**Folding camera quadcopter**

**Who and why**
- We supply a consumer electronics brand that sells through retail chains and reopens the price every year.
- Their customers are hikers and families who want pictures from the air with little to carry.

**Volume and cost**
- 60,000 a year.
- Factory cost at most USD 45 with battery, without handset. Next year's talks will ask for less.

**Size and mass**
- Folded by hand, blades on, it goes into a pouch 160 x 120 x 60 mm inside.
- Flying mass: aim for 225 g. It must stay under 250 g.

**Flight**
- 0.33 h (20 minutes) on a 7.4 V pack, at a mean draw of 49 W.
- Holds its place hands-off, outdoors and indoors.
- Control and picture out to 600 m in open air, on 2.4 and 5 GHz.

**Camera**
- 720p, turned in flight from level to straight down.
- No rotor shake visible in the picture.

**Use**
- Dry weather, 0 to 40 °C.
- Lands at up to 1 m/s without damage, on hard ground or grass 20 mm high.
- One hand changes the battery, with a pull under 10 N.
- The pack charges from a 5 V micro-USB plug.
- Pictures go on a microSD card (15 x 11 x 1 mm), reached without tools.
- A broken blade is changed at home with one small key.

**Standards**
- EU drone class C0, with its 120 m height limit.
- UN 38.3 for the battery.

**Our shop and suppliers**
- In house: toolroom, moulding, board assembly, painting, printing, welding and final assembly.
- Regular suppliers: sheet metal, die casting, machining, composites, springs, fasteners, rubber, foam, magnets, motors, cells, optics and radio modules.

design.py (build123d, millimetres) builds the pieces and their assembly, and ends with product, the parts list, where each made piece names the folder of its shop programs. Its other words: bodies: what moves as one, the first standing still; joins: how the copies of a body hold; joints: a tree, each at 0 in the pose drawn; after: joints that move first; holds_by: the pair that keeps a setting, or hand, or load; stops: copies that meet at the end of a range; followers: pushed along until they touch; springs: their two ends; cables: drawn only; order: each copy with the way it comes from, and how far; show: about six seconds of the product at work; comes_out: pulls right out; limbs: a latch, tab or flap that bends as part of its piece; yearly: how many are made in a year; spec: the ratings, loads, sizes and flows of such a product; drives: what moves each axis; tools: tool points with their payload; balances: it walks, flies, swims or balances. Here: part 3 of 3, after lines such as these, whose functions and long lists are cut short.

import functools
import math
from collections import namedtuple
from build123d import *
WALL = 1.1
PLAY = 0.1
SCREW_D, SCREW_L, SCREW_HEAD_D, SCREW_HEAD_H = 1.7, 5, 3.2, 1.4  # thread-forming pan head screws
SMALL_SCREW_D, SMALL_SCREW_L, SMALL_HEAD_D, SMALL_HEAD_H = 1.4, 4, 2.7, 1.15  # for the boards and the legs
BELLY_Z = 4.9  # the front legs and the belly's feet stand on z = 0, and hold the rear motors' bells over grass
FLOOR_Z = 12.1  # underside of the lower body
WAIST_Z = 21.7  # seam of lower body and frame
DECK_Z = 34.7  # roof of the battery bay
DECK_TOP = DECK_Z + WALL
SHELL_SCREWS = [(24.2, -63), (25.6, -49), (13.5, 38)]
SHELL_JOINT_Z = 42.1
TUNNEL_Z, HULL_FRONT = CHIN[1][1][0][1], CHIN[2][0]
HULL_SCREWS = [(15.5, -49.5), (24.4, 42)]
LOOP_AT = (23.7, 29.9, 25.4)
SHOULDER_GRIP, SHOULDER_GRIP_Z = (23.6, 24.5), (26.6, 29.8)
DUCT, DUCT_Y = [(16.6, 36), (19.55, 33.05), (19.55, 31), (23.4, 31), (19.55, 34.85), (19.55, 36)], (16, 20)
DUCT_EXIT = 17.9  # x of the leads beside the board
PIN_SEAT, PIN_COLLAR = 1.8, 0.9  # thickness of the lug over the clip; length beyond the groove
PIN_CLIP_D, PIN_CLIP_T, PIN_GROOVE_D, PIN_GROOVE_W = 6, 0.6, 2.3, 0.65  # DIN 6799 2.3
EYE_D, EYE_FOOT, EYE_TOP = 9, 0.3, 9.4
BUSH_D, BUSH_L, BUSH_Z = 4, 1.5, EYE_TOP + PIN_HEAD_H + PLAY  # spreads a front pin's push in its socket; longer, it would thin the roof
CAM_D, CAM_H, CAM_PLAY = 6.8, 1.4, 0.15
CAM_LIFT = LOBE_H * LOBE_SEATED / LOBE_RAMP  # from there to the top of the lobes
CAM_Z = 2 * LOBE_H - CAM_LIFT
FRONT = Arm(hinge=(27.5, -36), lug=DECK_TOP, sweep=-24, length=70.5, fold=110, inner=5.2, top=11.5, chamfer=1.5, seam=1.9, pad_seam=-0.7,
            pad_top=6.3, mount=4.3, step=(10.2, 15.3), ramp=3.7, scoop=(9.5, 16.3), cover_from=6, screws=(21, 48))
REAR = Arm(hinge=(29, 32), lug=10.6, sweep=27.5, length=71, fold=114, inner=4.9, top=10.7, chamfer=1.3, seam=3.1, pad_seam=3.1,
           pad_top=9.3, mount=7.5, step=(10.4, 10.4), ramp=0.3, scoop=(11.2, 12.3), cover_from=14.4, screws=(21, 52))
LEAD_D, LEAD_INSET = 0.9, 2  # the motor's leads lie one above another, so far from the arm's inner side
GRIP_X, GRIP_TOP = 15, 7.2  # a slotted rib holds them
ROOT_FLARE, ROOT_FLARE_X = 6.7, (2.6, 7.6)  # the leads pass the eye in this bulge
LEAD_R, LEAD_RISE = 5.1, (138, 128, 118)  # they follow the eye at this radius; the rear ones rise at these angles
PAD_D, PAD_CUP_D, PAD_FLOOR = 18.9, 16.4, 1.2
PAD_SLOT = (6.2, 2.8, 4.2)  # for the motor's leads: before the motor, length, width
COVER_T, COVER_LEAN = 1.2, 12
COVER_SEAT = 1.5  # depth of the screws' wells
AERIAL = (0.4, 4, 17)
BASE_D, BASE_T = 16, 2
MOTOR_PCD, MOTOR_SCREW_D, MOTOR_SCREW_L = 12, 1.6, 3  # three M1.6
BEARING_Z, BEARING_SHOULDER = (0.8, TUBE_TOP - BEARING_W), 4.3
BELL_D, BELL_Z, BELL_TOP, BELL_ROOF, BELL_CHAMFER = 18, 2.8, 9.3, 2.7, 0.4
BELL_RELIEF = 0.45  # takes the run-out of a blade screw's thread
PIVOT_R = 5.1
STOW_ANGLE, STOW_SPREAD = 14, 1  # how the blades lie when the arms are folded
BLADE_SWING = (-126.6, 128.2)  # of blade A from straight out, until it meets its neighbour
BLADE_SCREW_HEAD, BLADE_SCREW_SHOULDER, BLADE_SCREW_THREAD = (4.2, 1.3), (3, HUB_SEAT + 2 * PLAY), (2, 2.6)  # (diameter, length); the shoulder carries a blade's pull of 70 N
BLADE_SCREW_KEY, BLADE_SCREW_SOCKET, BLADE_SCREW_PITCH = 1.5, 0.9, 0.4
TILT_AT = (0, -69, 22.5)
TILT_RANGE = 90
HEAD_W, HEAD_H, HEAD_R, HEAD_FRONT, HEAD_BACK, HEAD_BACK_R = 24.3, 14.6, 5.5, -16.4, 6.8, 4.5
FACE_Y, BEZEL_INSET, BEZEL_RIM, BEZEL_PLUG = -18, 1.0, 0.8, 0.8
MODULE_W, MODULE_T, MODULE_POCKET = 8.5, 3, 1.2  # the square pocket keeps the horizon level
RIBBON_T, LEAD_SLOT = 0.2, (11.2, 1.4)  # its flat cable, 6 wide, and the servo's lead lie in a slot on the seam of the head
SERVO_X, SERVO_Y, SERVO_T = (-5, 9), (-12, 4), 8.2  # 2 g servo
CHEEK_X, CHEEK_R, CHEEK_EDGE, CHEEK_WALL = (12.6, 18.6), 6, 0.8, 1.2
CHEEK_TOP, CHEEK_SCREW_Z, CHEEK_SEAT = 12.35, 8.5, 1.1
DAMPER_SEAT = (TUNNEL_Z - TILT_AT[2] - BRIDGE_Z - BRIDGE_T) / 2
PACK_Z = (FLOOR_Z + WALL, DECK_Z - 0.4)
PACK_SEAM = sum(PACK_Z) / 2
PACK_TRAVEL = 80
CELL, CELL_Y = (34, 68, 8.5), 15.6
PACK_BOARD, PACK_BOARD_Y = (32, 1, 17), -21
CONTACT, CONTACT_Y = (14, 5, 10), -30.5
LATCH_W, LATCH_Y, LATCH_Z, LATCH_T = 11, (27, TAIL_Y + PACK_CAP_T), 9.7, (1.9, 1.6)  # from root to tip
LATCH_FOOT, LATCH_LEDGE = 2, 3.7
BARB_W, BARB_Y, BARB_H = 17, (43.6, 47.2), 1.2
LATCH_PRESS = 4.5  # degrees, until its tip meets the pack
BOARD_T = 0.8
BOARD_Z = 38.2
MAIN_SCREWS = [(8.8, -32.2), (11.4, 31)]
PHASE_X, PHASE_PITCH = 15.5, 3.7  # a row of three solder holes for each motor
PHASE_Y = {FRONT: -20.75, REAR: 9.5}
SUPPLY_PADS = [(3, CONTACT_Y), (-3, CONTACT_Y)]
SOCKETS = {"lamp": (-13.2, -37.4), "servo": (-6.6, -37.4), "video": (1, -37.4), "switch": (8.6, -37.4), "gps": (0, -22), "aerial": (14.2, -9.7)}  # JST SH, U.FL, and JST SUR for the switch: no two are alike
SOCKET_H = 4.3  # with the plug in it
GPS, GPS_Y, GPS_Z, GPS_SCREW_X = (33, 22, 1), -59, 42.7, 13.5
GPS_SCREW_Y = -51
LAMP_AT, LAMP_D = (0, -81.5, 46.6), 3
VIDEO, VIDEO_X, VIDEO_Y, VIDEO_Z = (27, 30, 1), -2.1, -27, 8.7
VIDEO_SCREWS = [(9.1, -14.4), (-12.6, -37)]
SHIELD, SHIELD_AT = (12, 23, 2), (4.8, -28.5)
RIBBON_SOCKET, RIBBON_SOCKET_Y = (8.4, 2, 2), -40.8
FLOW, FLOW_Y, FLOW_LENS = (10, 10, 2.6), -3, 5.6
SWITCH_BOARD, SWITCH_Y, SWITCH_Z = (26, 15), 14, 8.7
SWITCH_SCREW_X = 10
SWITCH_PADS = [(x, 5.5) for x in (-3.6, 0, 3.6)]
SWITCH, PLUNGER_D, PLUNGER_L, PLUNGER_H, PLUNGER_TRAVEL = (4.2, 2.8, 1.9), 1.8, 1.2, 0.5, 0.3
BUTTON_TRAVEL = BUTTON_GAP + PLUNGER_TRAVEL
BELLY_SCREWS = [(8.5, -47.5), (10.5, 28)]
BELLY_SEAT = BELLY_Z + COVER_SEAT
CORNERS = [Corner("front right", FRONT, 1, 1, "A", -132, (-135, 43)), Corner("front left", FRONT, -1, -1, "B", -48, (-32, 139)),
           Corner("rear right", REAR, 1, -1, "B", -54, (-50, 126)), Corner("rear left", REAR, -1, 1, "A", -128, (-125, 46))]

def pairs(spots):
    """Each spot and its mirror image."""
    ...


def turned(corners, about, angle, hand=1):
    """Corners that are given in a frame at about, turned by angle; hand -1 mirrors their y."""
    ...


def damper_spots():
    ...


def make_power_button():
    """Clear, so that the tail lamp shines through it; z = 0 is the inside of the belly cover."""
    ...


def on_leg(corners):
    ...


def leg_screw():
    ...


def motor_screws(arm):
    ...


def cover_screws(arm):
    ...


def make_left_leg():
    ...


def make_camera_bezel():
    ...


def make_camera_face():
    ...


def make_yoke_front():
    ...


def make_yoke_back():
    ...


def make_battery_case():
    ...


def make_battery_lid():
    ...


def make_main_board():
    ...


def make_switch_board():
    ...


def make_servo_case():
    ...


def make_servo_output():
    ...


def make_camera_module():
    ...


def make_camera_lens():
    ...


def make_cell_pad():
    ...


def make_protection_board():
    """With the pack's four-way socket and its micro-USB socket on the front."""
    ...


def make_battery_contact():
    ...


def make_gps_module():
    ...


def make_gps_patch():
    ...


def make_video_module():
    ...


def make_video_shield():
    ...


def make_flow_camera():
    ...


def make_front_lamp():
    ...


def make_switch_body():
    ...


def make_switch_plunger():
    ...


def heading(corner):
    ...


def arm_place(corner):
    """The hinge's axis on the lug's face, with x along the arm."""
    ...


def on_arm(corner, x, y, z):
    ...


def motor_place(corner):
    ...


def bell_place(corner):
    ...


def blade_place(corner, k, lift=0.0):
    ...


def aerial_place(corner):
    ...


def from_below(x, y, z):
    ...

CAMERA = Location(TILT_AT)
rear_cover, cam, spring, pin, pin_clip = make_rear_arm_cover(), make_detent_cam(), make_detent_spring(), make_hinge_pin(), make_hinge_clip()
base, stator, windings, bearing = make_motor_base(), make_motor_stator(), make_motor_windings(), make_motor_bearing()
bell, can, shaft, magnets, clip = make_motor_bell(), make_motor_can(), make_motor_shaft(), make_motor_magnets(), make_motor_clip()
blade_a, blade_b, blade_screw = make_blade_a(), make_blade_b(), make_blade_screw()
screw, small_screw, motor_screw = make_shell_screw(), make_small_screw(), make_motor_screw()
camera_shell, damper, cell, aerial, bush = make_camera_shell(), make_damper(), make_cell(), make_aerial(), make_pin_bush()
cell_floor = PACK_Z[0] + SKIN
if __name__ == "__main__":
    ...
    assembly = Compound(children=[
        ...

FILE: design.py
        arm_place(CORNERS[1]) * make_left_leg(),  # Left leg-1
        *[arm_place(c) * rear_cover for c in CORNERS[2:]],  # Rear arm cover
        *[aerial_place(c) * aerial for c in CORNERS[:2]],  # Aerial
        *[arm_place(c) * pin for c in CORNERS],  # Hinge pin
        *[arm_place(c) * Pos(0, 0, BUSH_Z) * bush for c in CORNERS[:2]],  # Pin bush
        *[Location(on_arm(c, 0, 0, -PIN_SEAT - PIN_CLIP_T), (0, 0, 90 + 90 * c.side)) * pin_clip for c in CORNERS],  # Hinge clip
        *[arm_place(c) * Pos(0, 0, CAM_Z) * cam for c in CORNERS],  # Detent cam
        *[arm_place(c) * Pos(0, 0, CAM_Z + CAM_H) * spring for c in CORNERS],  # Detent spring
        *[motor_place(c) * base for c in CORNERS],  # Motor base
        *[motor_place(c) * stator for c in CORNERS],  # Motor stator
        *[motor_place(c) * windings for c in CORNERS],  # Motor windings
        *[motor_place(c) * Pos(0, 0, z) * bearing for c in CORNERS for z in BEARING_Z],  # Motor bearing
        *[bell_place(c) * bell for c in CORNERS],  # Motor bell
        *[bell_place(c) * can for c in CORNERS],  # Motor can
        *[bell_place(c) * shaft for c in CORNERS],  # Motor shaft
        *[bell_place(c) * magnets for c in CORNERS],  # Motor magnets
        *[bell_place(c) * clip for c in CORNERS],  # Motor clip
        *[from_below(*on_arm(c, x, y, c.arm.mount - PAD_FLOOR)) * motor_screw for c in CORNERS for x, y in motor_screws(c.arm)],  # Motor screw
        *[from_below(*on_arm(c, x, y, c.arm.seam - COVER_T + COVER_SEAT)) * screw for c in CORNERS for x, y in cover_screws(c.arm)],  # Arm screw
        *[from_below(*on_arm(c, *leg_screw()[0], FRONT.pad_seam - COVER_T + COVER_SEAT)) * small_screw for c in CORNERS[:2]],  # Leg screw
        *[blade_place(c, k, PLAY) * blade_a for c in CORNERS if c.blade == "A" for k in (0, 1)],  # Blade A
        *[blade_place(c, k, PLAY) * blade_b for c in CORNERS if c.blade == "B" for k in (0, 1)],  # Blade B
        *[blade_place(c, k) * blade_screw for c in CORNERS for k in (0, 1)],  # Blade screw
        *[CAMERA * Rot(0, angle, 0) * camera_shell for angle in (0, 180)],  # Camera shell
        CAMERA * make_camera_bezel(),  # Camera bezel-1
        CAMERA * make_camera_face(),  # Camera face-1
        CAMERA * make_camera_module(),  # Camera module-1
        CAMERA * make_camera_lens(),  # Camera lens-1
        CAMERA * make_servo_case(),  # Servo case-1
        CAMERA * make_servo_output(),  # Servo output-1
        CAMERA * make_yoke_front(),  # Yoke front-1
        CAMERA * make_yoke_back(),  # Yoke back-1
        *[CAMERA * Location((x, -CHEEK_SEAT, z), (90, 0, 0)) * screw for x, z in pairs([(sum(CHEEK_X) / 2, CHEEK_SCREW_Z)])],  # Yoke screw
        *[Pos(x, y, TUNNEL_Z - DAMPER_SEAT) * damper for x, y in damper_spots()],  # Damper
        Location() * make_battery_case(),  # Battery case-1
        Location() * make_battery_lid(),  # Battery lid-1
        *[Pos(0, CELL_Y, cell_floor + k * CELL[2]) * cell for k in (0, 1)],  # Cell
        Pos(0, CELL_Y, cell_floor + 2 * CELL[2]) * make_cell_pad(),  # Cell pad-1
        Pos(0, PACK_BOARD_Y, PACK_SEAM) * make_protection_board(),  # Protection board-1
        Pos(0, CONTACT_Y, PACK_SEAM) * make_battery_contact(),  # Battery contact-1
        Pos(0, 0, BOARD_Z) * make_main_board(),  # Main board-1
        Pos(0, GPS_Y, GPS_Z) * make_gps_module(),  # GPS module-1
        Pos(0, GPS_Y, GPS_Z + GPS[2]) * make_gps_patch(),  # GPS patch-1
        Pos(VIDEO_X, VIDEO_Y, VIDEO_Z) * make_video_module(),  # Video module-1
        Pos(*SHIELD_AT, VIDEO_Z) * make_video_shield(),  # Video shield-1
        Pos(0, FLOW_Y, FLOOR_Z) * make_flow_camera(),  # Flow camera-1
        Location(LAMP_AT, (90, 0, 0)) * make_front_lamp(),  # Front lamp-1
        from_below(0, SWITCH_Y, SWITCH_Z + BOARD_T) * make_switch_board(),  # Switch board-1
        Pos(0, SWITCH_Y, SWITCH_Z) * make_switch_body(),  # Switch body-1
        Pos(0, SWITCH_Y, SWITCH_Z) * make_switch_plunger(),  # Switch plunger-1
        Pos(0, SWITCH_Y, BELLY_Z + WALL) * make_power_button(),  # Power button-1
        *[Pos(x, y, BOARD_Z + BOARD_T) * small_screw for x, y in pairs(MAIN_SCREWS)],  # Board screw
        *[Pos(x, y, GPS_Z + GPS[2]) * small_screw for x, y in pairs([(GPS_SCREW_X, GPS_SCREW_Y)])],  # Board screw
        *[from_below(x, y, VIDEO_Z) * small_screw for x, y in VIDEO_SCREWS],  # Board screw
        *[from_below(x, y, SWITCH_Z) * small_screw for x, y in pairs([(SWITCH_SCREW_X, SWITCH_Y)])],  # Board screw
        *[from_below(x, y, WAIST_Z - WALL) * screw for x, y in pairs(HULL_SCREWS)],  # Body screw
        *[from_below(x, y, SHELL_JOINT_Z - WALL) * screw for x, y in pairs(SHELL_SCREWS)],  # Body screw
        *[from_below(x, y, BELLY_SEAT) * screw for x, y in pairs(BELLY_SCREWS)],  # Body screw
    ])

# ---- Product
UP, DOWN, AHEAD, ASTERN, RIGHT = (0, 0, 1), (0, 0, -1), (0, -1, 0), (0, 1, 0), (1, 0, 0)
GREY, DARK, BLACK = "#58595b plastic", "#2b2b2d plastic", "#151516 plastic"
MOTOR = "brushless outrunner motor 1503, 2700 KV, 0.5 ohm, 7.4 V 5 A, shaft 2"  # 5 A is its peak, to which its controller limits it: it takes 1.6 A in hover and 3.2 A at full throttle, in its rotor's wash
SERVO = "hobby servo sub-micro 2 g, coreless motor, plastic gears 200:1, potentiometer, 5 V, 0.03 N m"
EYE = "camera module 720p 2 MP, 120 degree lens, flat cable 6 wide, 3.3 V"
RECEIVER = "GPS receiver module with compass and 18 mm patch antenna, 3.3 V"
TRANSMITTER = "5 GHz Wi-Fi video module with microSD socket, 5 V 1.5 W"
TACT = "tactile switch 4.2 x 2.8 x 1.9, surface mount, 4 N"


def copies(piece, *numbers):
    return [f"{piece}-{n}" for n in numbers or (1,)]


def made(name, material, finish, **more):
    return {name: {"folder": name.lower().replace(" ", "_"), "material": material, "finish": finish, **more}}


def bought(name, what, material, finish, grams, **more):
    return {name: {"bought": what, "material": material, "finish": finish, "grams": grams, **more}}


def tapped(spots, d, pitch, mouth, floor):
    return [{"male": False, "d": d, "pitch": pitch, "from": [x, y, mouth], "to": [x, y, floor]} for x, y in spots]


def step(put, way=None, travel=30, **more):
    return {"put": put, **({"from": way, "travel": travel} if way else {}), **more}


def lead(d, finish, *stations):
    """A cable through stations (body, point, direction); a station without a direction takes it from its neighbours."""
    points = [Vector(s[1]) for s in stations]
    ways = [Vector(s[2]) if s[2:] else (points[k + 1] - points[k]).normalized() + (points[k] - points[k - 1]).normalized() for k, s in enumerate(stations)]
    return {"d": d, "finish": finish, "through": [[s[0], list(p), list(w.normalized())] for s, p, w in zip(stations, points, ways)]}


def loom(d, colours, apart, *stations):
    """Cores that lie side by side along stations, each shifted from the last by apart."""
    shifts = [Vector(apart) * (k - (len(colours) - 1) / 2) for k in range(len(colours))]
    return [lead(d, f"{colour} plastic", *[(s[0], Vector(s[1]) + shift, *s[2:]) for s in stations]) for colour, shift in zip(colours, shifts)]


def arm_parts(n, corner):
    """The copies of one corner."""
    blade = 2 * sum(c.blade == corner.blade for c in CORNERS[:n - 1])
    return {"arm": f"{corner.name.capitalize()} arm-1", "cover": ["Right leg-1", "Left leg-1", "Rear arm cover-1", "Rear arm cover-2"][n - 1],
            "stator": [f"Motor base-{n}", f"Motor stator-{n}", f"Motor windings-{n}", *copies("Motor bearing", 2 * n - 1, 2 * n)],
            "rotor": [f"Motor bell-{n}", f"Motor can-{n}", f"Motor shaft-{n}", f"Motor magnets-{n}", f"Motor clip-{n}"], "motor screws": copies("Motor screw", 3 * n - 2, 3 * n - 1, 3 * n),
            "screws": copies("Arm screw", 2 * n - 1, 2 * n) + [f"Leg screw-{n}"] * (corner.arm is FRONT), "blades": copies(f"Blade {corner.blade}", blade + 1, blade + 2),
            "blade screws": copies("Blade screw", 2 * n - 1, 2 * n), "aerial": [f"Aerial-{n}"] * (corner.arm is FRONT),
            "cam": f"Detent cam-{n}", "spring": f"Detent spring-{n}", "pin": f"Hinge pin-{n}", "clip": f"Hinge clip-{n}", "lug": "Frame-1" if corner.arm is FRONT else "Lower body-1"}


PARTS = [(c, arm_parts(n, c)) for n, c in enumerate(CORNERS, 1)]


def blades_stowed(corner):
    """Rotor and blades turned so that both blades lie back along the arm."""
    back, wrap = heading(corner) + 180 + corner.hand * STOW_ANGLE, lambda a: round((a + 180) % 360 - 180)
    turn = wrap(back + 90 - corner.pivots)
    return {f"{corner.name} rotor": turn, **{f"{corner.name} blade {k + 1}": wrap(back + (-1) ** k * STOW_SPREAD - corner.blades[k] - turn) for k in (0, 1)}}


def stowed(arm):
    return {joint: angle for c in CORNERS if c.arm is arm for joint, angle in blades_stowed(c).items()}


def folded(arm, share=1):
    return {f"{c.name} fold": share * arm.fold for c in CORNERS if c.arm is arm}


def blade_range(corner, k):
    swung = (corner.blades[k] - corner.pivots - 180 * k + 180) % 360 - 180
    return sorted(angle * (1 if corner.blade == "A" else -1) - swung for angle in BLADE_SWING)


def corner_joints(corner, parts):
    name, arm = corner.name, corner.arm
    before = blades_stowed(corner) if arm is REAR else {**stowed(REAR), **folded(REAR), **blades_stowed(corner)}
    return [{"name": f"{name} fold", "type": "hinge", "on": "body", "moves": f"{name} arm", "at": arm_place(corner).position, "axis": (0, 0, corner.hand),
             "range": [0, arm.fold], "after": before, "holds_by": [parts["cam"], parts["lug"]]},
            {"name": f"{name} detent", "type": "slide", "on": f"{name} arm", "moves": f"{name} cam", "at": arm_place(corner).position, "axis": UP, "range": [0, CAM_LIFT + PLAY]},
            {"name": f"{name} rotor", "type": "hinge", "on": f"{name} arm", "moves": f"{name} bell", "at": motor_place(corner).position, "axis": UP},
            *[{"name": f"{name} blade {k + 1}", "type": "hinge", "on": f"{name} bell", "moves": f"{name} blade {k + 1}", "at": blade_place(corner, k).position, "axis": UP,
               "range": blade_range(corner, k)} for k in (0, 1)]]


def arm_steps(corner, parts):
    return {"group": f"{corner.name} arm", "steps": [
        step([parts["arm"]]), step(parts["stator"] + parts["rotor"], UP), step(parts["motor screws"], DOWN),
        *([{"group": f"{corner.name} leg", "steps": [step([parts["cover"]]), step(parts["aerial"], UP)]}, step([f"@{corner.name} leg"], DOWN)] if parts["aerial"] else [step([parts["cover"]], DOWN)]),
        step(parts["screws"], DOWN), step([parts["pin"]], UP), step([parts["spring"]], DOWN), step([parts["cam"]], DOWN)]}


def hinge_steps(arm):
    return [s for c, p in PARTS if c.arm is arm for s in (arm_steps(c, p), step([f"@{c.name} arm"], UP), step([p["clip"]], (c.side, 0, 0)))]


def round_eye(corner, angle, z, way=None):
    """A station beside the eye, heading on round it unless way is given."""
    at = lambda a, r: on_arm(corner, *turned([(r, 0)], (0, 0), a)[0], z)
    return f"{corner.name} arm", at(angle, LEAD_R), way or at(angle + 90, 1) - at(0, 0)


def channel(corner, z):
    """Stations along the inner wall of an arm, and up to its eye, at height z."""
    body, arm, inward = f"{corner.name} arm", corner.arm, on_arm(corner, -1, 0, 0) - on_arm(corner, 0, 0, 0)
    return [*[(body, on_arm(corner, x, arm.inner - LEAD_INSET, z), inward) for x in (arm.screws[1], GRIP_X, ROOT_FLARE_X[1] + 1)], round_eye(corner, 80, z)]


def phase_lead(corner, k):
    arm, body, side, top = corner.arm, f"{corner.name} arm", corner.side, BOARD_Z + BOARD_T
    x, y, z = arm.length - PAD_SLOT[0], k - 1, 4.8 + LEAD_D * k
    inward = on_arm(corner, -1, 0, 0) - on_arm(corner, 0, 0, 0)
    start = [(body, on_arm(corner, x, y, arm.mount + BASE_T + 0.2), DOWN), (body, on_arm(corner, x, y, arm.mount - 0.2), DOWN),
             (body, on_arm(corner, x - 3, y, arm.mount - 3.2), inward), *channel(corner, z)]
    toward, height = (1 if arm is FRONT else -1), top + 3.2 + k
    pad_y = PHASE_Y[arm] + toward * (k - 1) * PHASE_PITCH
    if arm is FRONT:
        start.append(round_eye(corner, 110, z))
        way = [((19.4, -34, DECK_TOP + z + 0.6), (-1, 0, 0.1)), ((PHASE_X, -30, height), ASTERN)]
    else:
        start.append(round_eye(corner, LEAD_RISE[k], EYE_TOP, UP))
        aside, duct_y = LEAD_D * (k - 1), sum(DUCT_Y) / 2 + k - 1
        way = [((LOOP_AT[0], LOOP_AT[1] + 0.8 * aside, LOOP_AT[2] + 0.6 * aside), (-0.3, -0.4, 0.9)), ((*SHOULDER_GRIP, SHOULDER_GRIP_Z[1] - 1.6 * LEAD_D + aside), AHEAD),
               ((21.7, duct_y, 31.8), (-1, 0, 1)), ((18.8, duct_y, 34.7), (-1, 0, 1)), ((DUCT_EXIT, duct_y, 37), UP), ((DUCT_EXIT, duct_y, top + 0.6), UP)]
    if k or arm is FRONT:
        way.append(((PHASE_X, pad_y - toward * (height - top), height), (0, toward, 0)))
    else:  # the nearest hole is reached in one arch
        way.append((((DUCT_EXIT + PHASE_X) / 2, (duct_y + pad_y) / 2, top + 2.7), (PHASE_X - DUCT_EXIT, pad_y - duct_y, 0)))
    inside = [("body", (side * p[0], p[1], p[2]), (side * w[0], w[1], w[2])) for p, w in [*way, ((PHASE_X, pad_y, top), DOWN)]]
    return lead(LEAD_D, ("red", "black", "white")[k] + " plastic", *start, *inside)


def aerial_lead(corner, *rest):
    body, top = f"{corner.name} arm", aerial_place(corner) * Pos(AERIAL[0] / 2, 0, AERIAL[2])
    to_pad = on_arm(corner, FRONT.length, 0, 0) - on_arm(corner, *on_leg([(1, 0)])[0], 0)
    return lead(0.8, "black plastic", (body, top.position, UP), (body, on_arm(corner, *on_leg([(9.2, 0)])[0], -1.6), UP), (body, on_arm(corner, *on_leg([(6, 0)])[0], 1.6), to_pad),
                (body, on_arm(corner, FRONT.length - 5, 2.6, 0.8)), (body, on_arm(corner, FRONT.length - 11, 2.8, 1.2)), *channel(corner, 3.9), round_eye(corner, 110, 3.9), *[("body", *s) for s in rest])


def into_socket(name, rise=3, aside=0):
    """The last stations of a lead that comes from the nose and drops into a socket of the main board."""
    (x, y), z = SOCKETS[name], BOARD_Z + BOARD_T + SOCKET_H
    return [("body", (x + aside, y - rise, z + rise), ASTERN), ("body", (x + aside, y, z), DOWN)]


def through_deck(name, aside=0):
    x, y = SOCKETS[name]
    return [("body", (0.85 * x + aside, y - 6.8, DECK_Z - 3), UP), ("body", (0.9 * x + aside, y - 6.6, BOARD_Z + BOARD_T + SOCKET_H), UP), *into_socket(name, 3.2, aside)]


def from_head(x, *first):
    """Out of the slot in the back of the camera head, and through a hanging loop, which gives the tilt its slack, into the hull's notch."""
    at = lambda y, z: Vector(TILT_AT) + Vector(x, y, z)
    return [*[("camera", at(*p), w) for p, w in first], ("camera", at(HEAD_BACK, 0), ASTERN), ("camera", at(HEAD_BACK + 1.6, -2), DOWN),
            ("body", at(HEAD_BACK + 3.3, -7), ASTERN), ("body", at(HEAD_BACK + 5, -1), UP), ("body", at(HEAD_BACK + 7, 1.5), ASTERN)]


def switch_lead(k, colour):
    """32 AWG, from the switch board, along the belly beside the flow camera, and up through both floors."""
    (x, y), aside, z = SWITCH_PADS[k], 0.6 * (k - 1), (SWITCH_Z + BOARD_T + FLOOR_Z) / 2
    return lead(0.4, f"{colour} plastic", ("body", (x, SWITCH_Y - y, SWITCH_Z + BOARD_T), (0.6, -0.5, 0.6)), ("body", (x / 4 + 4.8, 5.6 + aside, z), (1, -0.5, 0)),
                *[("body", (x + aside, y, z + 0.4), AHEAD) for x, y in ((7.6, 1), (7.6, -7), (5.8, -13), (7.2, -37))], ("body", (7.2 + aside, -40.2, 14.3), UP), *through_deck("switch", aside))


PACK_TAB_Y = CELL_Y - CELL[1] / 2
# Rails: the pack gives 7.4 V, 5 A in hover and 13 A at full throttle, through its protection board and the contact block to the main board (two 18 AWG leads).
#   7.4 V: four three-phase bridges of logic-level transistors, each with three 26 AWG leads to its motor and a shunt with its amplifier, by which its controller holds the current to 5 A and cuts a blocked rotor off.
#     The rotor's position is read from the induced voltage against a virtual star point, so there are no encoders.
#   5 V 2 A (step-down): tilt servo (three-way lead), front lamp, video module (four-way lead), which feeds the front camera and the flow camera by flat cables.
#   3.3 V 0.5 A: flight processor, four motor controllers, inertial sensor, barometer, radio (coaxial lead to the right leg), GPS module (six-way lead), switch board with the tail lamp.
#   The video module's coaxial lead runs to the left leg. The power button switches the regulators on, and off again, which stops the bridges; pulling the pack isolates all.
# The motors' leads are gripped by a rib in each arm, the rear ones also in the shoulder, and soldered through the board, where a bead of silicone relieves them; it isn't drawn
CABLES = [
    *[phase_lead(c, k) for c in CORNERS for k in range(3)],
    *[lead(1.8, f"{colour} plastic", ("body", (x, y, PACK_SEAM + CONTACT[2] / 2), UP), ("body", (x, y, BOARD_Z), UP)) for (x, y), colour in zip(SUPPLY_PADS, ("red", "black"))],
    *[lead(1.8, f"{colour} plastic", ("battery", (x, PACK_TAB_Y, PACK_SEAM + z), AHEAD), ("battery", (x, PACK_BOARD_Y + PACK_BOARD[1] / 2, PACK_SEAM + z), AHEAD))
      for x, z, colour in ((8, 4, "red"), (-8, 4, "black"), (8, -5, "black"), (-8, -5, "red"))],
    *loom(0.5, ("orange", "red", "brown"), (0.55, 0, 0), *from_head(-4.2, ((SERVO_Y[1], 0), ASTERN)), ("body", (-4.8, -48, 25.5), (0, 1, 0.6)), *through_deck("servo")),
    lead(RIBBON_T, "#b8791f plastic", *from_head(0, ((-13.2, -MODULE_W / 2), DOWN), ((-12, -5.4), ASTERN), ((2.4, -5.2), ASTERN), ((4.8, -2.2), UP)),
         ("body", (0, -45, 22), (0, 1, -1)), ("body", (0, RIBBON_SOCKET_Y, VIDEO_Z + VIDEO[2] + RIBBON_SOCKET[2]), DOWN)),
    *loom(0.6, ("red", "black", "white", "yellow"), (0.7, 0, 0), ("body", (3, -38.6, VIDEO_Z + VIDEO[2]), UP), ("body", (3, -38.6, 16), UP), *through_deck("video")),
    *[switch_lead(k, colour) for k, colour in enumerate(("red", "white", "black"))],
    lead(0.3, "#b8791f plastic", ("body", (0, FLOW_Y - FLOW[1] / 2, FLOOR_Z - 2.3), AHEAD), ("body", (0, VIDEO_Y + VIDEO[1] / 2, VIDEO_Z + 0.8), AHEAD)),
    *loom(0.5, ("red", "black", "white", "yellow", "green", "blue"), (0.55, 0, 0), ("body", (3.5, GPS_Y + GPS[1] / 2, GPS_Z + 0.5), (0, 1, 0.6)), ("body", (3.5, -39, 48), ASTERN), *into_socket("gps")),
    *[lead(0.7, f"{colour} plastic", ("body", (x, LAMP_AT[1] + 4, LAMP_AT[2]), ASTERN), ("body", (x, -69, 48.7), ASTERN), ("body", (x - 8, -53, 49), (-0.5, 1, 0)),
           *into_socket("lamp", 3.5, x / 2)) for x, colour in ((-1.27, "red"), (1.27, "black"))],
    aerial_lead(CORNERS[0], ((20, -32.5, 40.4), (-1, 0.1, 0.1)), ((16.9, -28, 40.9), (-0.3, 1, 0)), ((SOCKETS["aerial"][0] - 0.6, SOCKETS["aerial"][1] - 8, 41.2), ASTERN), ((*SOCKETS["aerial"], BOARD_Z + BOARD_T + 1.3), (0, 1, -0.3))),
    aerial_lead(CORNERS[1], ((-20, -35, 40.4), (1, -0.5, 0)), ((-16.6, -41, 40.4), (0.5, -1, 0)), ((-11, -46, 40), (1, 0, -0.2)), ((-7.8, -46, DECK_TOP), DOWN), ((-7.4, -40, 16), DOWN), ((-7.4, -40, VIDEO_Z + VIDEO[2]), DOWN)),
]


def spin(turns):
    return {f"{c.name} rotor": 360 * turns * (-1 if c.blade == "A" else 1) for c in CORNERS}


def rotors_stowed(turns):
    return {joint: angle + spin(turns).get(joint, 0) for joint, angle in {**stowed(FRONT), **stowed(REAR)}.items()}


product = {
    "name": "Folding camera quadcopter",
    "yearly": 60000,
    "pieces": {
        **{k: v for name in ("Frame", "Top shell", "Lower body", "Belly cover", "Right leg", "Left leg", "Rear arm cover", "Yoke front", "Yoke back", "Battery case", "Battery lid")
           for k, v in made(name, "ABS", GREY).items()},
        **{k: v for c in CORNERS for k, v in made(f"{c.name.capitalize()} arm", "PA6-GF30", GREY).items()},
        **made("Nose window", "PC", "#3a3b3d plastic"), **made("Power button", "PC", "clear"),
        **made("Detent cam", "acetal (POM)", "white plastic"), **made("Detent spring", "spring steel", "steel"), **made("Hinge pin", "cold-heading steel C10C", "zinc steel"),
        **made("Pin bush", "aluminium 6061-T6", "aluminium"),
        **made("Blade A", "PA6-GF30", GREY), **made("Blade B", "PA6-GF30", GREY),
        **made("Blade screw", "cold-heading steel C10C", "blackened steel", threads=[{"male": True, "d": BLADE_SCREW_THREAD[0], "pitch": BLADE_SCREW_PITCH, "from": [0, 0, 0], "to": [0, 0, -BLADE_SCREW_THREAD[1]]}]),
        **made("Camera shell", "ABS", DARK), **made("Camera bezel", "ABS", "#b9babd paint"), **made("Camera face", "ABS", BLACK), **made("Damper", "silicone", "black rubber"),
        **made("Cell pad", "foam", "black rubber"), **made("Main board", "FR4", "#1d4f91 paint"), **made("Switch board", "FR4", "#1d4f91 paint"),
        **bought("Motor base", MOTOR, "aluminium 6061-T6", "black anodised", 1.1, threads=tapped([(x - FRONT.length, y) for x, y in motor_screws(FRONT)], MOTOR_SCREW_D, 0.35, 0, BASE_T)),
        **bought("Motor stator", MOTOR, "electrical steel M270-35A", "steel", 1.8), **bought("Motor windings", MOTOR, "copper", "copper", 1.4),
        **bought("Motor bearing", MOTOR, "bearing steel 100Cr6", "steel", 0.2), **bought("Motor magnets", MOTOR, "neodymium", "nickel", 0.8), **bought("Motor clip", MOTOR, "spring steel", "blackened steel", 0.03),
        **bought("Motor can", MOTOR, "steel DC01", "nickel", 1.4), **bought("Motor shaft", MOTOR, "stainless steel 420", "steel", 0.2),
        **bought("Motor bell", MOTOR, "aluminium 6061-T6", "aluminium", 0.9, threads=tapped(pairs([(PIVOT_R, 0)]), BLADE_SCREW_THREAD[0], BLADE_SCREW_PITCH, BELL_TOP - BELL_RELIEF, BELL_TOP - BELL_ROOF)),
        **bought("Servo case", SERVO, "PA6", "#1f3f8f plastic", 2.0), **bought("Servo output", SERVO, "acetal (POM)", "white plastic", 0.1),
        **bought("Camera module", EYE, "PC", BLACK, 0.6), **bought("Camera lens", EYE, "glass", "#16261f plastic", 0.1),
        **bought("Cell", "lithium polymer pouch cell 853468, 3.7 V, 2200 mAh, 10 C", "lithium polymer", "aluminium", 39),
        **bought("Protection board", "2S lithium protection and USB charging board with thermistor and four-way socket, 7.4 V 20 A", "FR4", "green plastic", 3),
        **bought("Battery contact", "battery blade connector, four ways at 2.5 mm, 20 A", "PA6-GF30", BLACK, 1.3),
        **bought("GPS module", RECEIVER, "FR4", "green plastic", 2.2), **bought("GPS patch", RECEIVER, "ceramic", "#d9c9a3 plastic", 5),
        **bought("Video module", TRANSMITTER, "FR4", "green plastic", 2.8), **bought("Video shield", TRANSMITTER, "nickel silver", "nickel", 1),
        **bought("Flow camera", "optical flow camera module, 3.3 V", "PC", BLACK, 0.6),
        **bought("Aerial", "strip antenna 2.4 and 5 GHz with coaxial lead", "FR4", BLACK, 0.2),
        **bought("Switch body", TACT, "PA6", "steel", 0.035), **bought("Switch plunger", TACT, "PA6", BLACK, 0.004),
        "Front lamp": {"bought": "LED 3"}, "Hinge clip": {"bought": f"DIN6799 {PIN_GROOVE_D}"},
        "Motor screw": {"bought": f"ISO7045 M{MOTOR_SCREW_D}x{MOTOR_SCREW_L}"}, **{name: {"bought": f"TAPPING {SMALL_SCREW_D}x{SMALL_SCREW_L}"} for name in ("Board screw", "Leg screw")},
        **{name: {"bought": f"TAPPING {SCREW_D}x{SCREW_L}", "finish": "blackened steel"} for name in ("Arm screw", "Yoke screw", "Body screw")},
    },
    "bodies": {
        # The yoke counts with the body, though it floats on its dampers; the servo's shaft is clamped between its halves
        "body": ["Frame-1"],
        **{f"{c.name} {body}": members for c, p in PARTS for body, members in {
            "arm": [p["arm"], p["cover"], p["spring"], *p["stator"], *p["motor screws"], *p["screws"], *p["aerial"]], "cam": [p["cam"]],
            "bell": p["rotor"] + p["blade screws"], "blade 1": p["blades"][:1], "blade 2": p["blades"][1:]}.items()},
        "camera": ["Camera shell-1", "Camera shell-2", "Camera bezel-1", "Camera face-1", "Camera module-1", "Camera lens-1", "Servo case-1"],
        "battery": ["Battery case-1", "Battery lid-1", "Cell-1", "Cell-2", "Cell pad-1", "Protection board-1"],
        "button": ["Power button-1"], "plunger": ["Switch plunger-1"],
    },
    "joins": [
        *[[p["clip"], p["pin"], "snap"] for _, p in PARTS],
        ["Camera shell-1", "Camera shell-2", "glue"], ["Camera bezel-1", "Camera shell-1", "glue"], ["Camera face-1", "Camera bezel-1", "glue"],
        ["Camera module-1", "Camera bezel-1", "glue"], ["Servo case-1", "Camera shell-2", "glue"],
        ["Camera lens-1", "Camera module-1", "glue"],  # screwed in to focus and then locked with glue
        # The dampers' soft barbs are folded or pulled through their holes
        *[[damper, piece, "snap"] for damper, yoke in zip(copies("Damper", 1, 2, 3, 4), ["Yoke front-1"] * 2 + ["Yoke back-1"] * 2) for piece in (yoke, "Frame-1")],
        ["Battery lid-1", "Battery case-1", "weld"],
        # Cells, pad and aerials are stuck on with double-sided tape
        ["Cell-1", "Battery case-1", "glue"], ["Cell-2", "Cell-1", "glue"], ["Cell pad-1", "Cell-2", "glue"], ["Aerial-1", "Right leg-1", "glue"], ["Aerial-2", "Left leg-1", "glue"],
        *[[bush, "Top shell-1", "glue"] for bush in copies("Pin bush", 1, 2)],
        ["Nose window-1", "Frame-1", "glue"], ["Flow camera-1", "Lower body-1", "glue"], ["Front lamp-1", "Frame-1", "glue"], ["Switch body-1", "Switch board-1", "solder"],
    ],

    "joints": [
        *[joint for c, p in PARTS for joint in corner_joints(c, p)],
        {"name": "camera tilt", "type": "hinge", "on": "body", "moves": "camera", "at": TILT_AT, "axis": RIGHT, "range": [0, TILT_RANGE]},
        {"name": "battery", "type": "slide", "on": "body", "moves": "battery", "at": (0, 0, PACK_SEAM), "axis": ASTERN, "range": [0, PACK_TRAVEL], "comes_out": True,
         "after": {"latch": LATCH_PRESS}, "holds_by": ["Battery case-1", "Lower body-1"]},
        {"name": "power", "type": "slide", "on": "body", "moves": "button", "at": (0, SWITCH_Y, BELLY_Z), "axis": UP, "range": [0, BUTTON_TRAVEL], "holds_by": "hand"},
        {"name": "switch", "type": "slide", "on": "body", "moves": "plunger", "at": (0, SWITCH_Y, SWITCH_Z), "axis": UP, "range": [0, PLUNGER_TRAVEL]},
    ],
    "limbs": [{"name": "latch", "of": "Battery case-1", "box": [[-BARB_W / 2 - 1, LATCH_Y[0] + 0.7, LATCH_Z - LATCH_LEDGE - 1], [BARB_W / 2 + 1, LATCH_Y[1] + 1, PACK_Z[0] - 0.8]],
               "at": (0, LATCH_Y[0] + 0.7, LATCH_Z + LATCH_T[0] / 2), "axis": RIGHT, "range": [0, LATCH_PRESS]}],
    "stops": [*[{"joint": f"{c.name} fold", "at": angle, "between": [p["arm"], p["lug"]]} for c, p in PARTS for angle in (0, c.arm.fold)],
              *[{"joint": f"{c.name} blade {k + 1}", "at": angle, "between": p["blades"]} for c, p in PARTS for k in (0, 1) for angle in blade_range(c, k)],
              {"joint": "battery", "at": 0, "between": ["Battery case-1", "Lower body-1"]},
              {"joint": "power", "at": 0, "between": ["Power button-1", "Belly cover-1"]}, {"joint": "switch", "at": PLUNGER_TRAVEL, "between": ["Switch plunger-1", "Switch body-1"]},
              {"joint": "latch", "at": LATCH_PRESS, "between": ["latch", "Battery case-1"]}],
    "followers": [*[{"joint": f"{c.name} detent", "between": [p["cam"], p["lug"]], "toward": -1} for c, p in PARTS],
                  {"joint": "switch", "between": ["Switch plunger-1", "Power button-1"], "toward": -1}],
    "springs": [{"copy": p["spring"], "from": [f"{c.name} cam", on_arm(c, 0, 0, CAM_Z + CAM_H)], "to": [f"{c.name} arm", on_arm(c, 0, 0, EYE_TOP - WALL)]} for c, p in PARTS],
    "drives": [*[{"joint": f"{c.name} rotor", "by": [p["stator"][0], p["rotor"][0]], "rated": 0.009, "peak": 0.017, "speed": 90000} for c, p in PARTS],
               {"joint": "camera tilt", "by": ["Servo output-1", "Servo case-1"], "rated": 0.015, "peak": 0.03, "speed": 30}],
    "tools": [{"on": "Camera lens-1", "at": (0, TILT_AT[1] + FACE_Y, TILT_AT[2]), "payload_kg": 0}],
    "balances": True,
    "cables": CABLES,
    "order": [
        # The camera goes on the frame first, so that its leads are laid in the open notch; the top shell goes on when every lead is plugged in.
        step(["Lower body-1"]), *hinge_steps(REAR), step(["Battery contact-1"], UP),
        {"group": "deck", "steps": [step(["Frame-1"]), {"group": "camera", "steps": [
            step(["Camera shell-2"]), step(["Servo case-1", "Servo output-1"], UP),
            {"group": "eye", "steps": [step(["Camera bezel-1"]), step(["Camera face-1"], AHEAD), step(["Camera module-1", "Camera lens-1"], ASTERN)]}, step(["@eye"], UP), step(["Camera shell-1"], UP),
            {"group": "back yoke", "steps": [step(["Yoke back-1"]), step(copies("Damper", 3, 4), UP)]}, step(["@back yoke"], ASTERN),
            {"group": "front yoke", "steps": [step(["Yoke front-1"]), step(copies("Damper", 1, 2), UP)]}, step(["@front yoke"], AHEAD),
            step(copies("Yoke screw", 1, 2), AHEAD)]}, step(["@camera"], DOWN)]},
        step(["@deck"], UP), step(copies("Body screw", 1, 2, 3, 4), DOWN), step(["Main board-1"], UP), step(copies("Board screw", 1, 2, 3, 4), UP), *hinge_steps(FRONT),
        step(["Video module-1", "Video shield-1"], DOWN), step(["Flow camera-1"], DOWN),
        {"group": "switch", "steps": [step(["Switch board-1"]), step(["Switch body-1", "Switch plunger-1"], DOWN)]}, step(["@switch"], DOWN), step(copies("Board screw", 7, 8, 9, 10), DOWN),
        step(["GPS module-1", "GPS patch-1"], UP), step(copies("Board screw", 5, 6), UP), step(["Front lamp-1"], UP), step(["Nose window-1"], UP),
        {"group": "roof", "steps": [step(["Top shell-1"]), step(copies("Pin bush", 1, 2), DOWN)]}, step(["@roof"], UP), step(copies("Body screw", *range(5, 11)), DOWN, 50),
        {"group": "belly", "steps": [step(["Belly cover-1"]), step(["Power button-1"], UP)]}, step(["@belly"], DOWN), step(copies("Body screw", 11, 12, 13, 14), DOWN),
        step([blade for _, p in PARTS for blade in p["blades"]], UP), step([s for _, p in PARTS for s in p["blade screws"]], UP),
        {"group": "battery", "steps": [step(["Battery case-1"]), step(["Protection board-1"], UP), step(["Cell-1"], UP), step(["Cell-2"], UP), step(["Cell pad-1"], UP), step(["Battery lid-1"], UP)]},
        step(["@battery"], ASTERN, PACK_TRAVEL + 5),
    ],
    "show": [
        {"light": True, "seconds": 0.3}, {"move": {**spin(4), "camera tilt": TILT_RANGE}, "seconds": 1.5, "steady": True}, {"move": {**spin(8), "camera tilt": 0}, "seconds": 1.5, "steady": True},
        {"move": rotors_stowed(8), "seconds": 0.7}, {"move": folded(REAR), "seconds": 0.8}, {"move": folded(FRONT), "seconds": 0.8},
        {"move": folded(FRONT, 0), "seconds": 0.7}, {"move": folded(REAR, 0), "seconds": 0.7},
    ],
    "spec": {"grams": 225, "volts": 7.4, "watts": 49, "run_hours": 0.33},
}
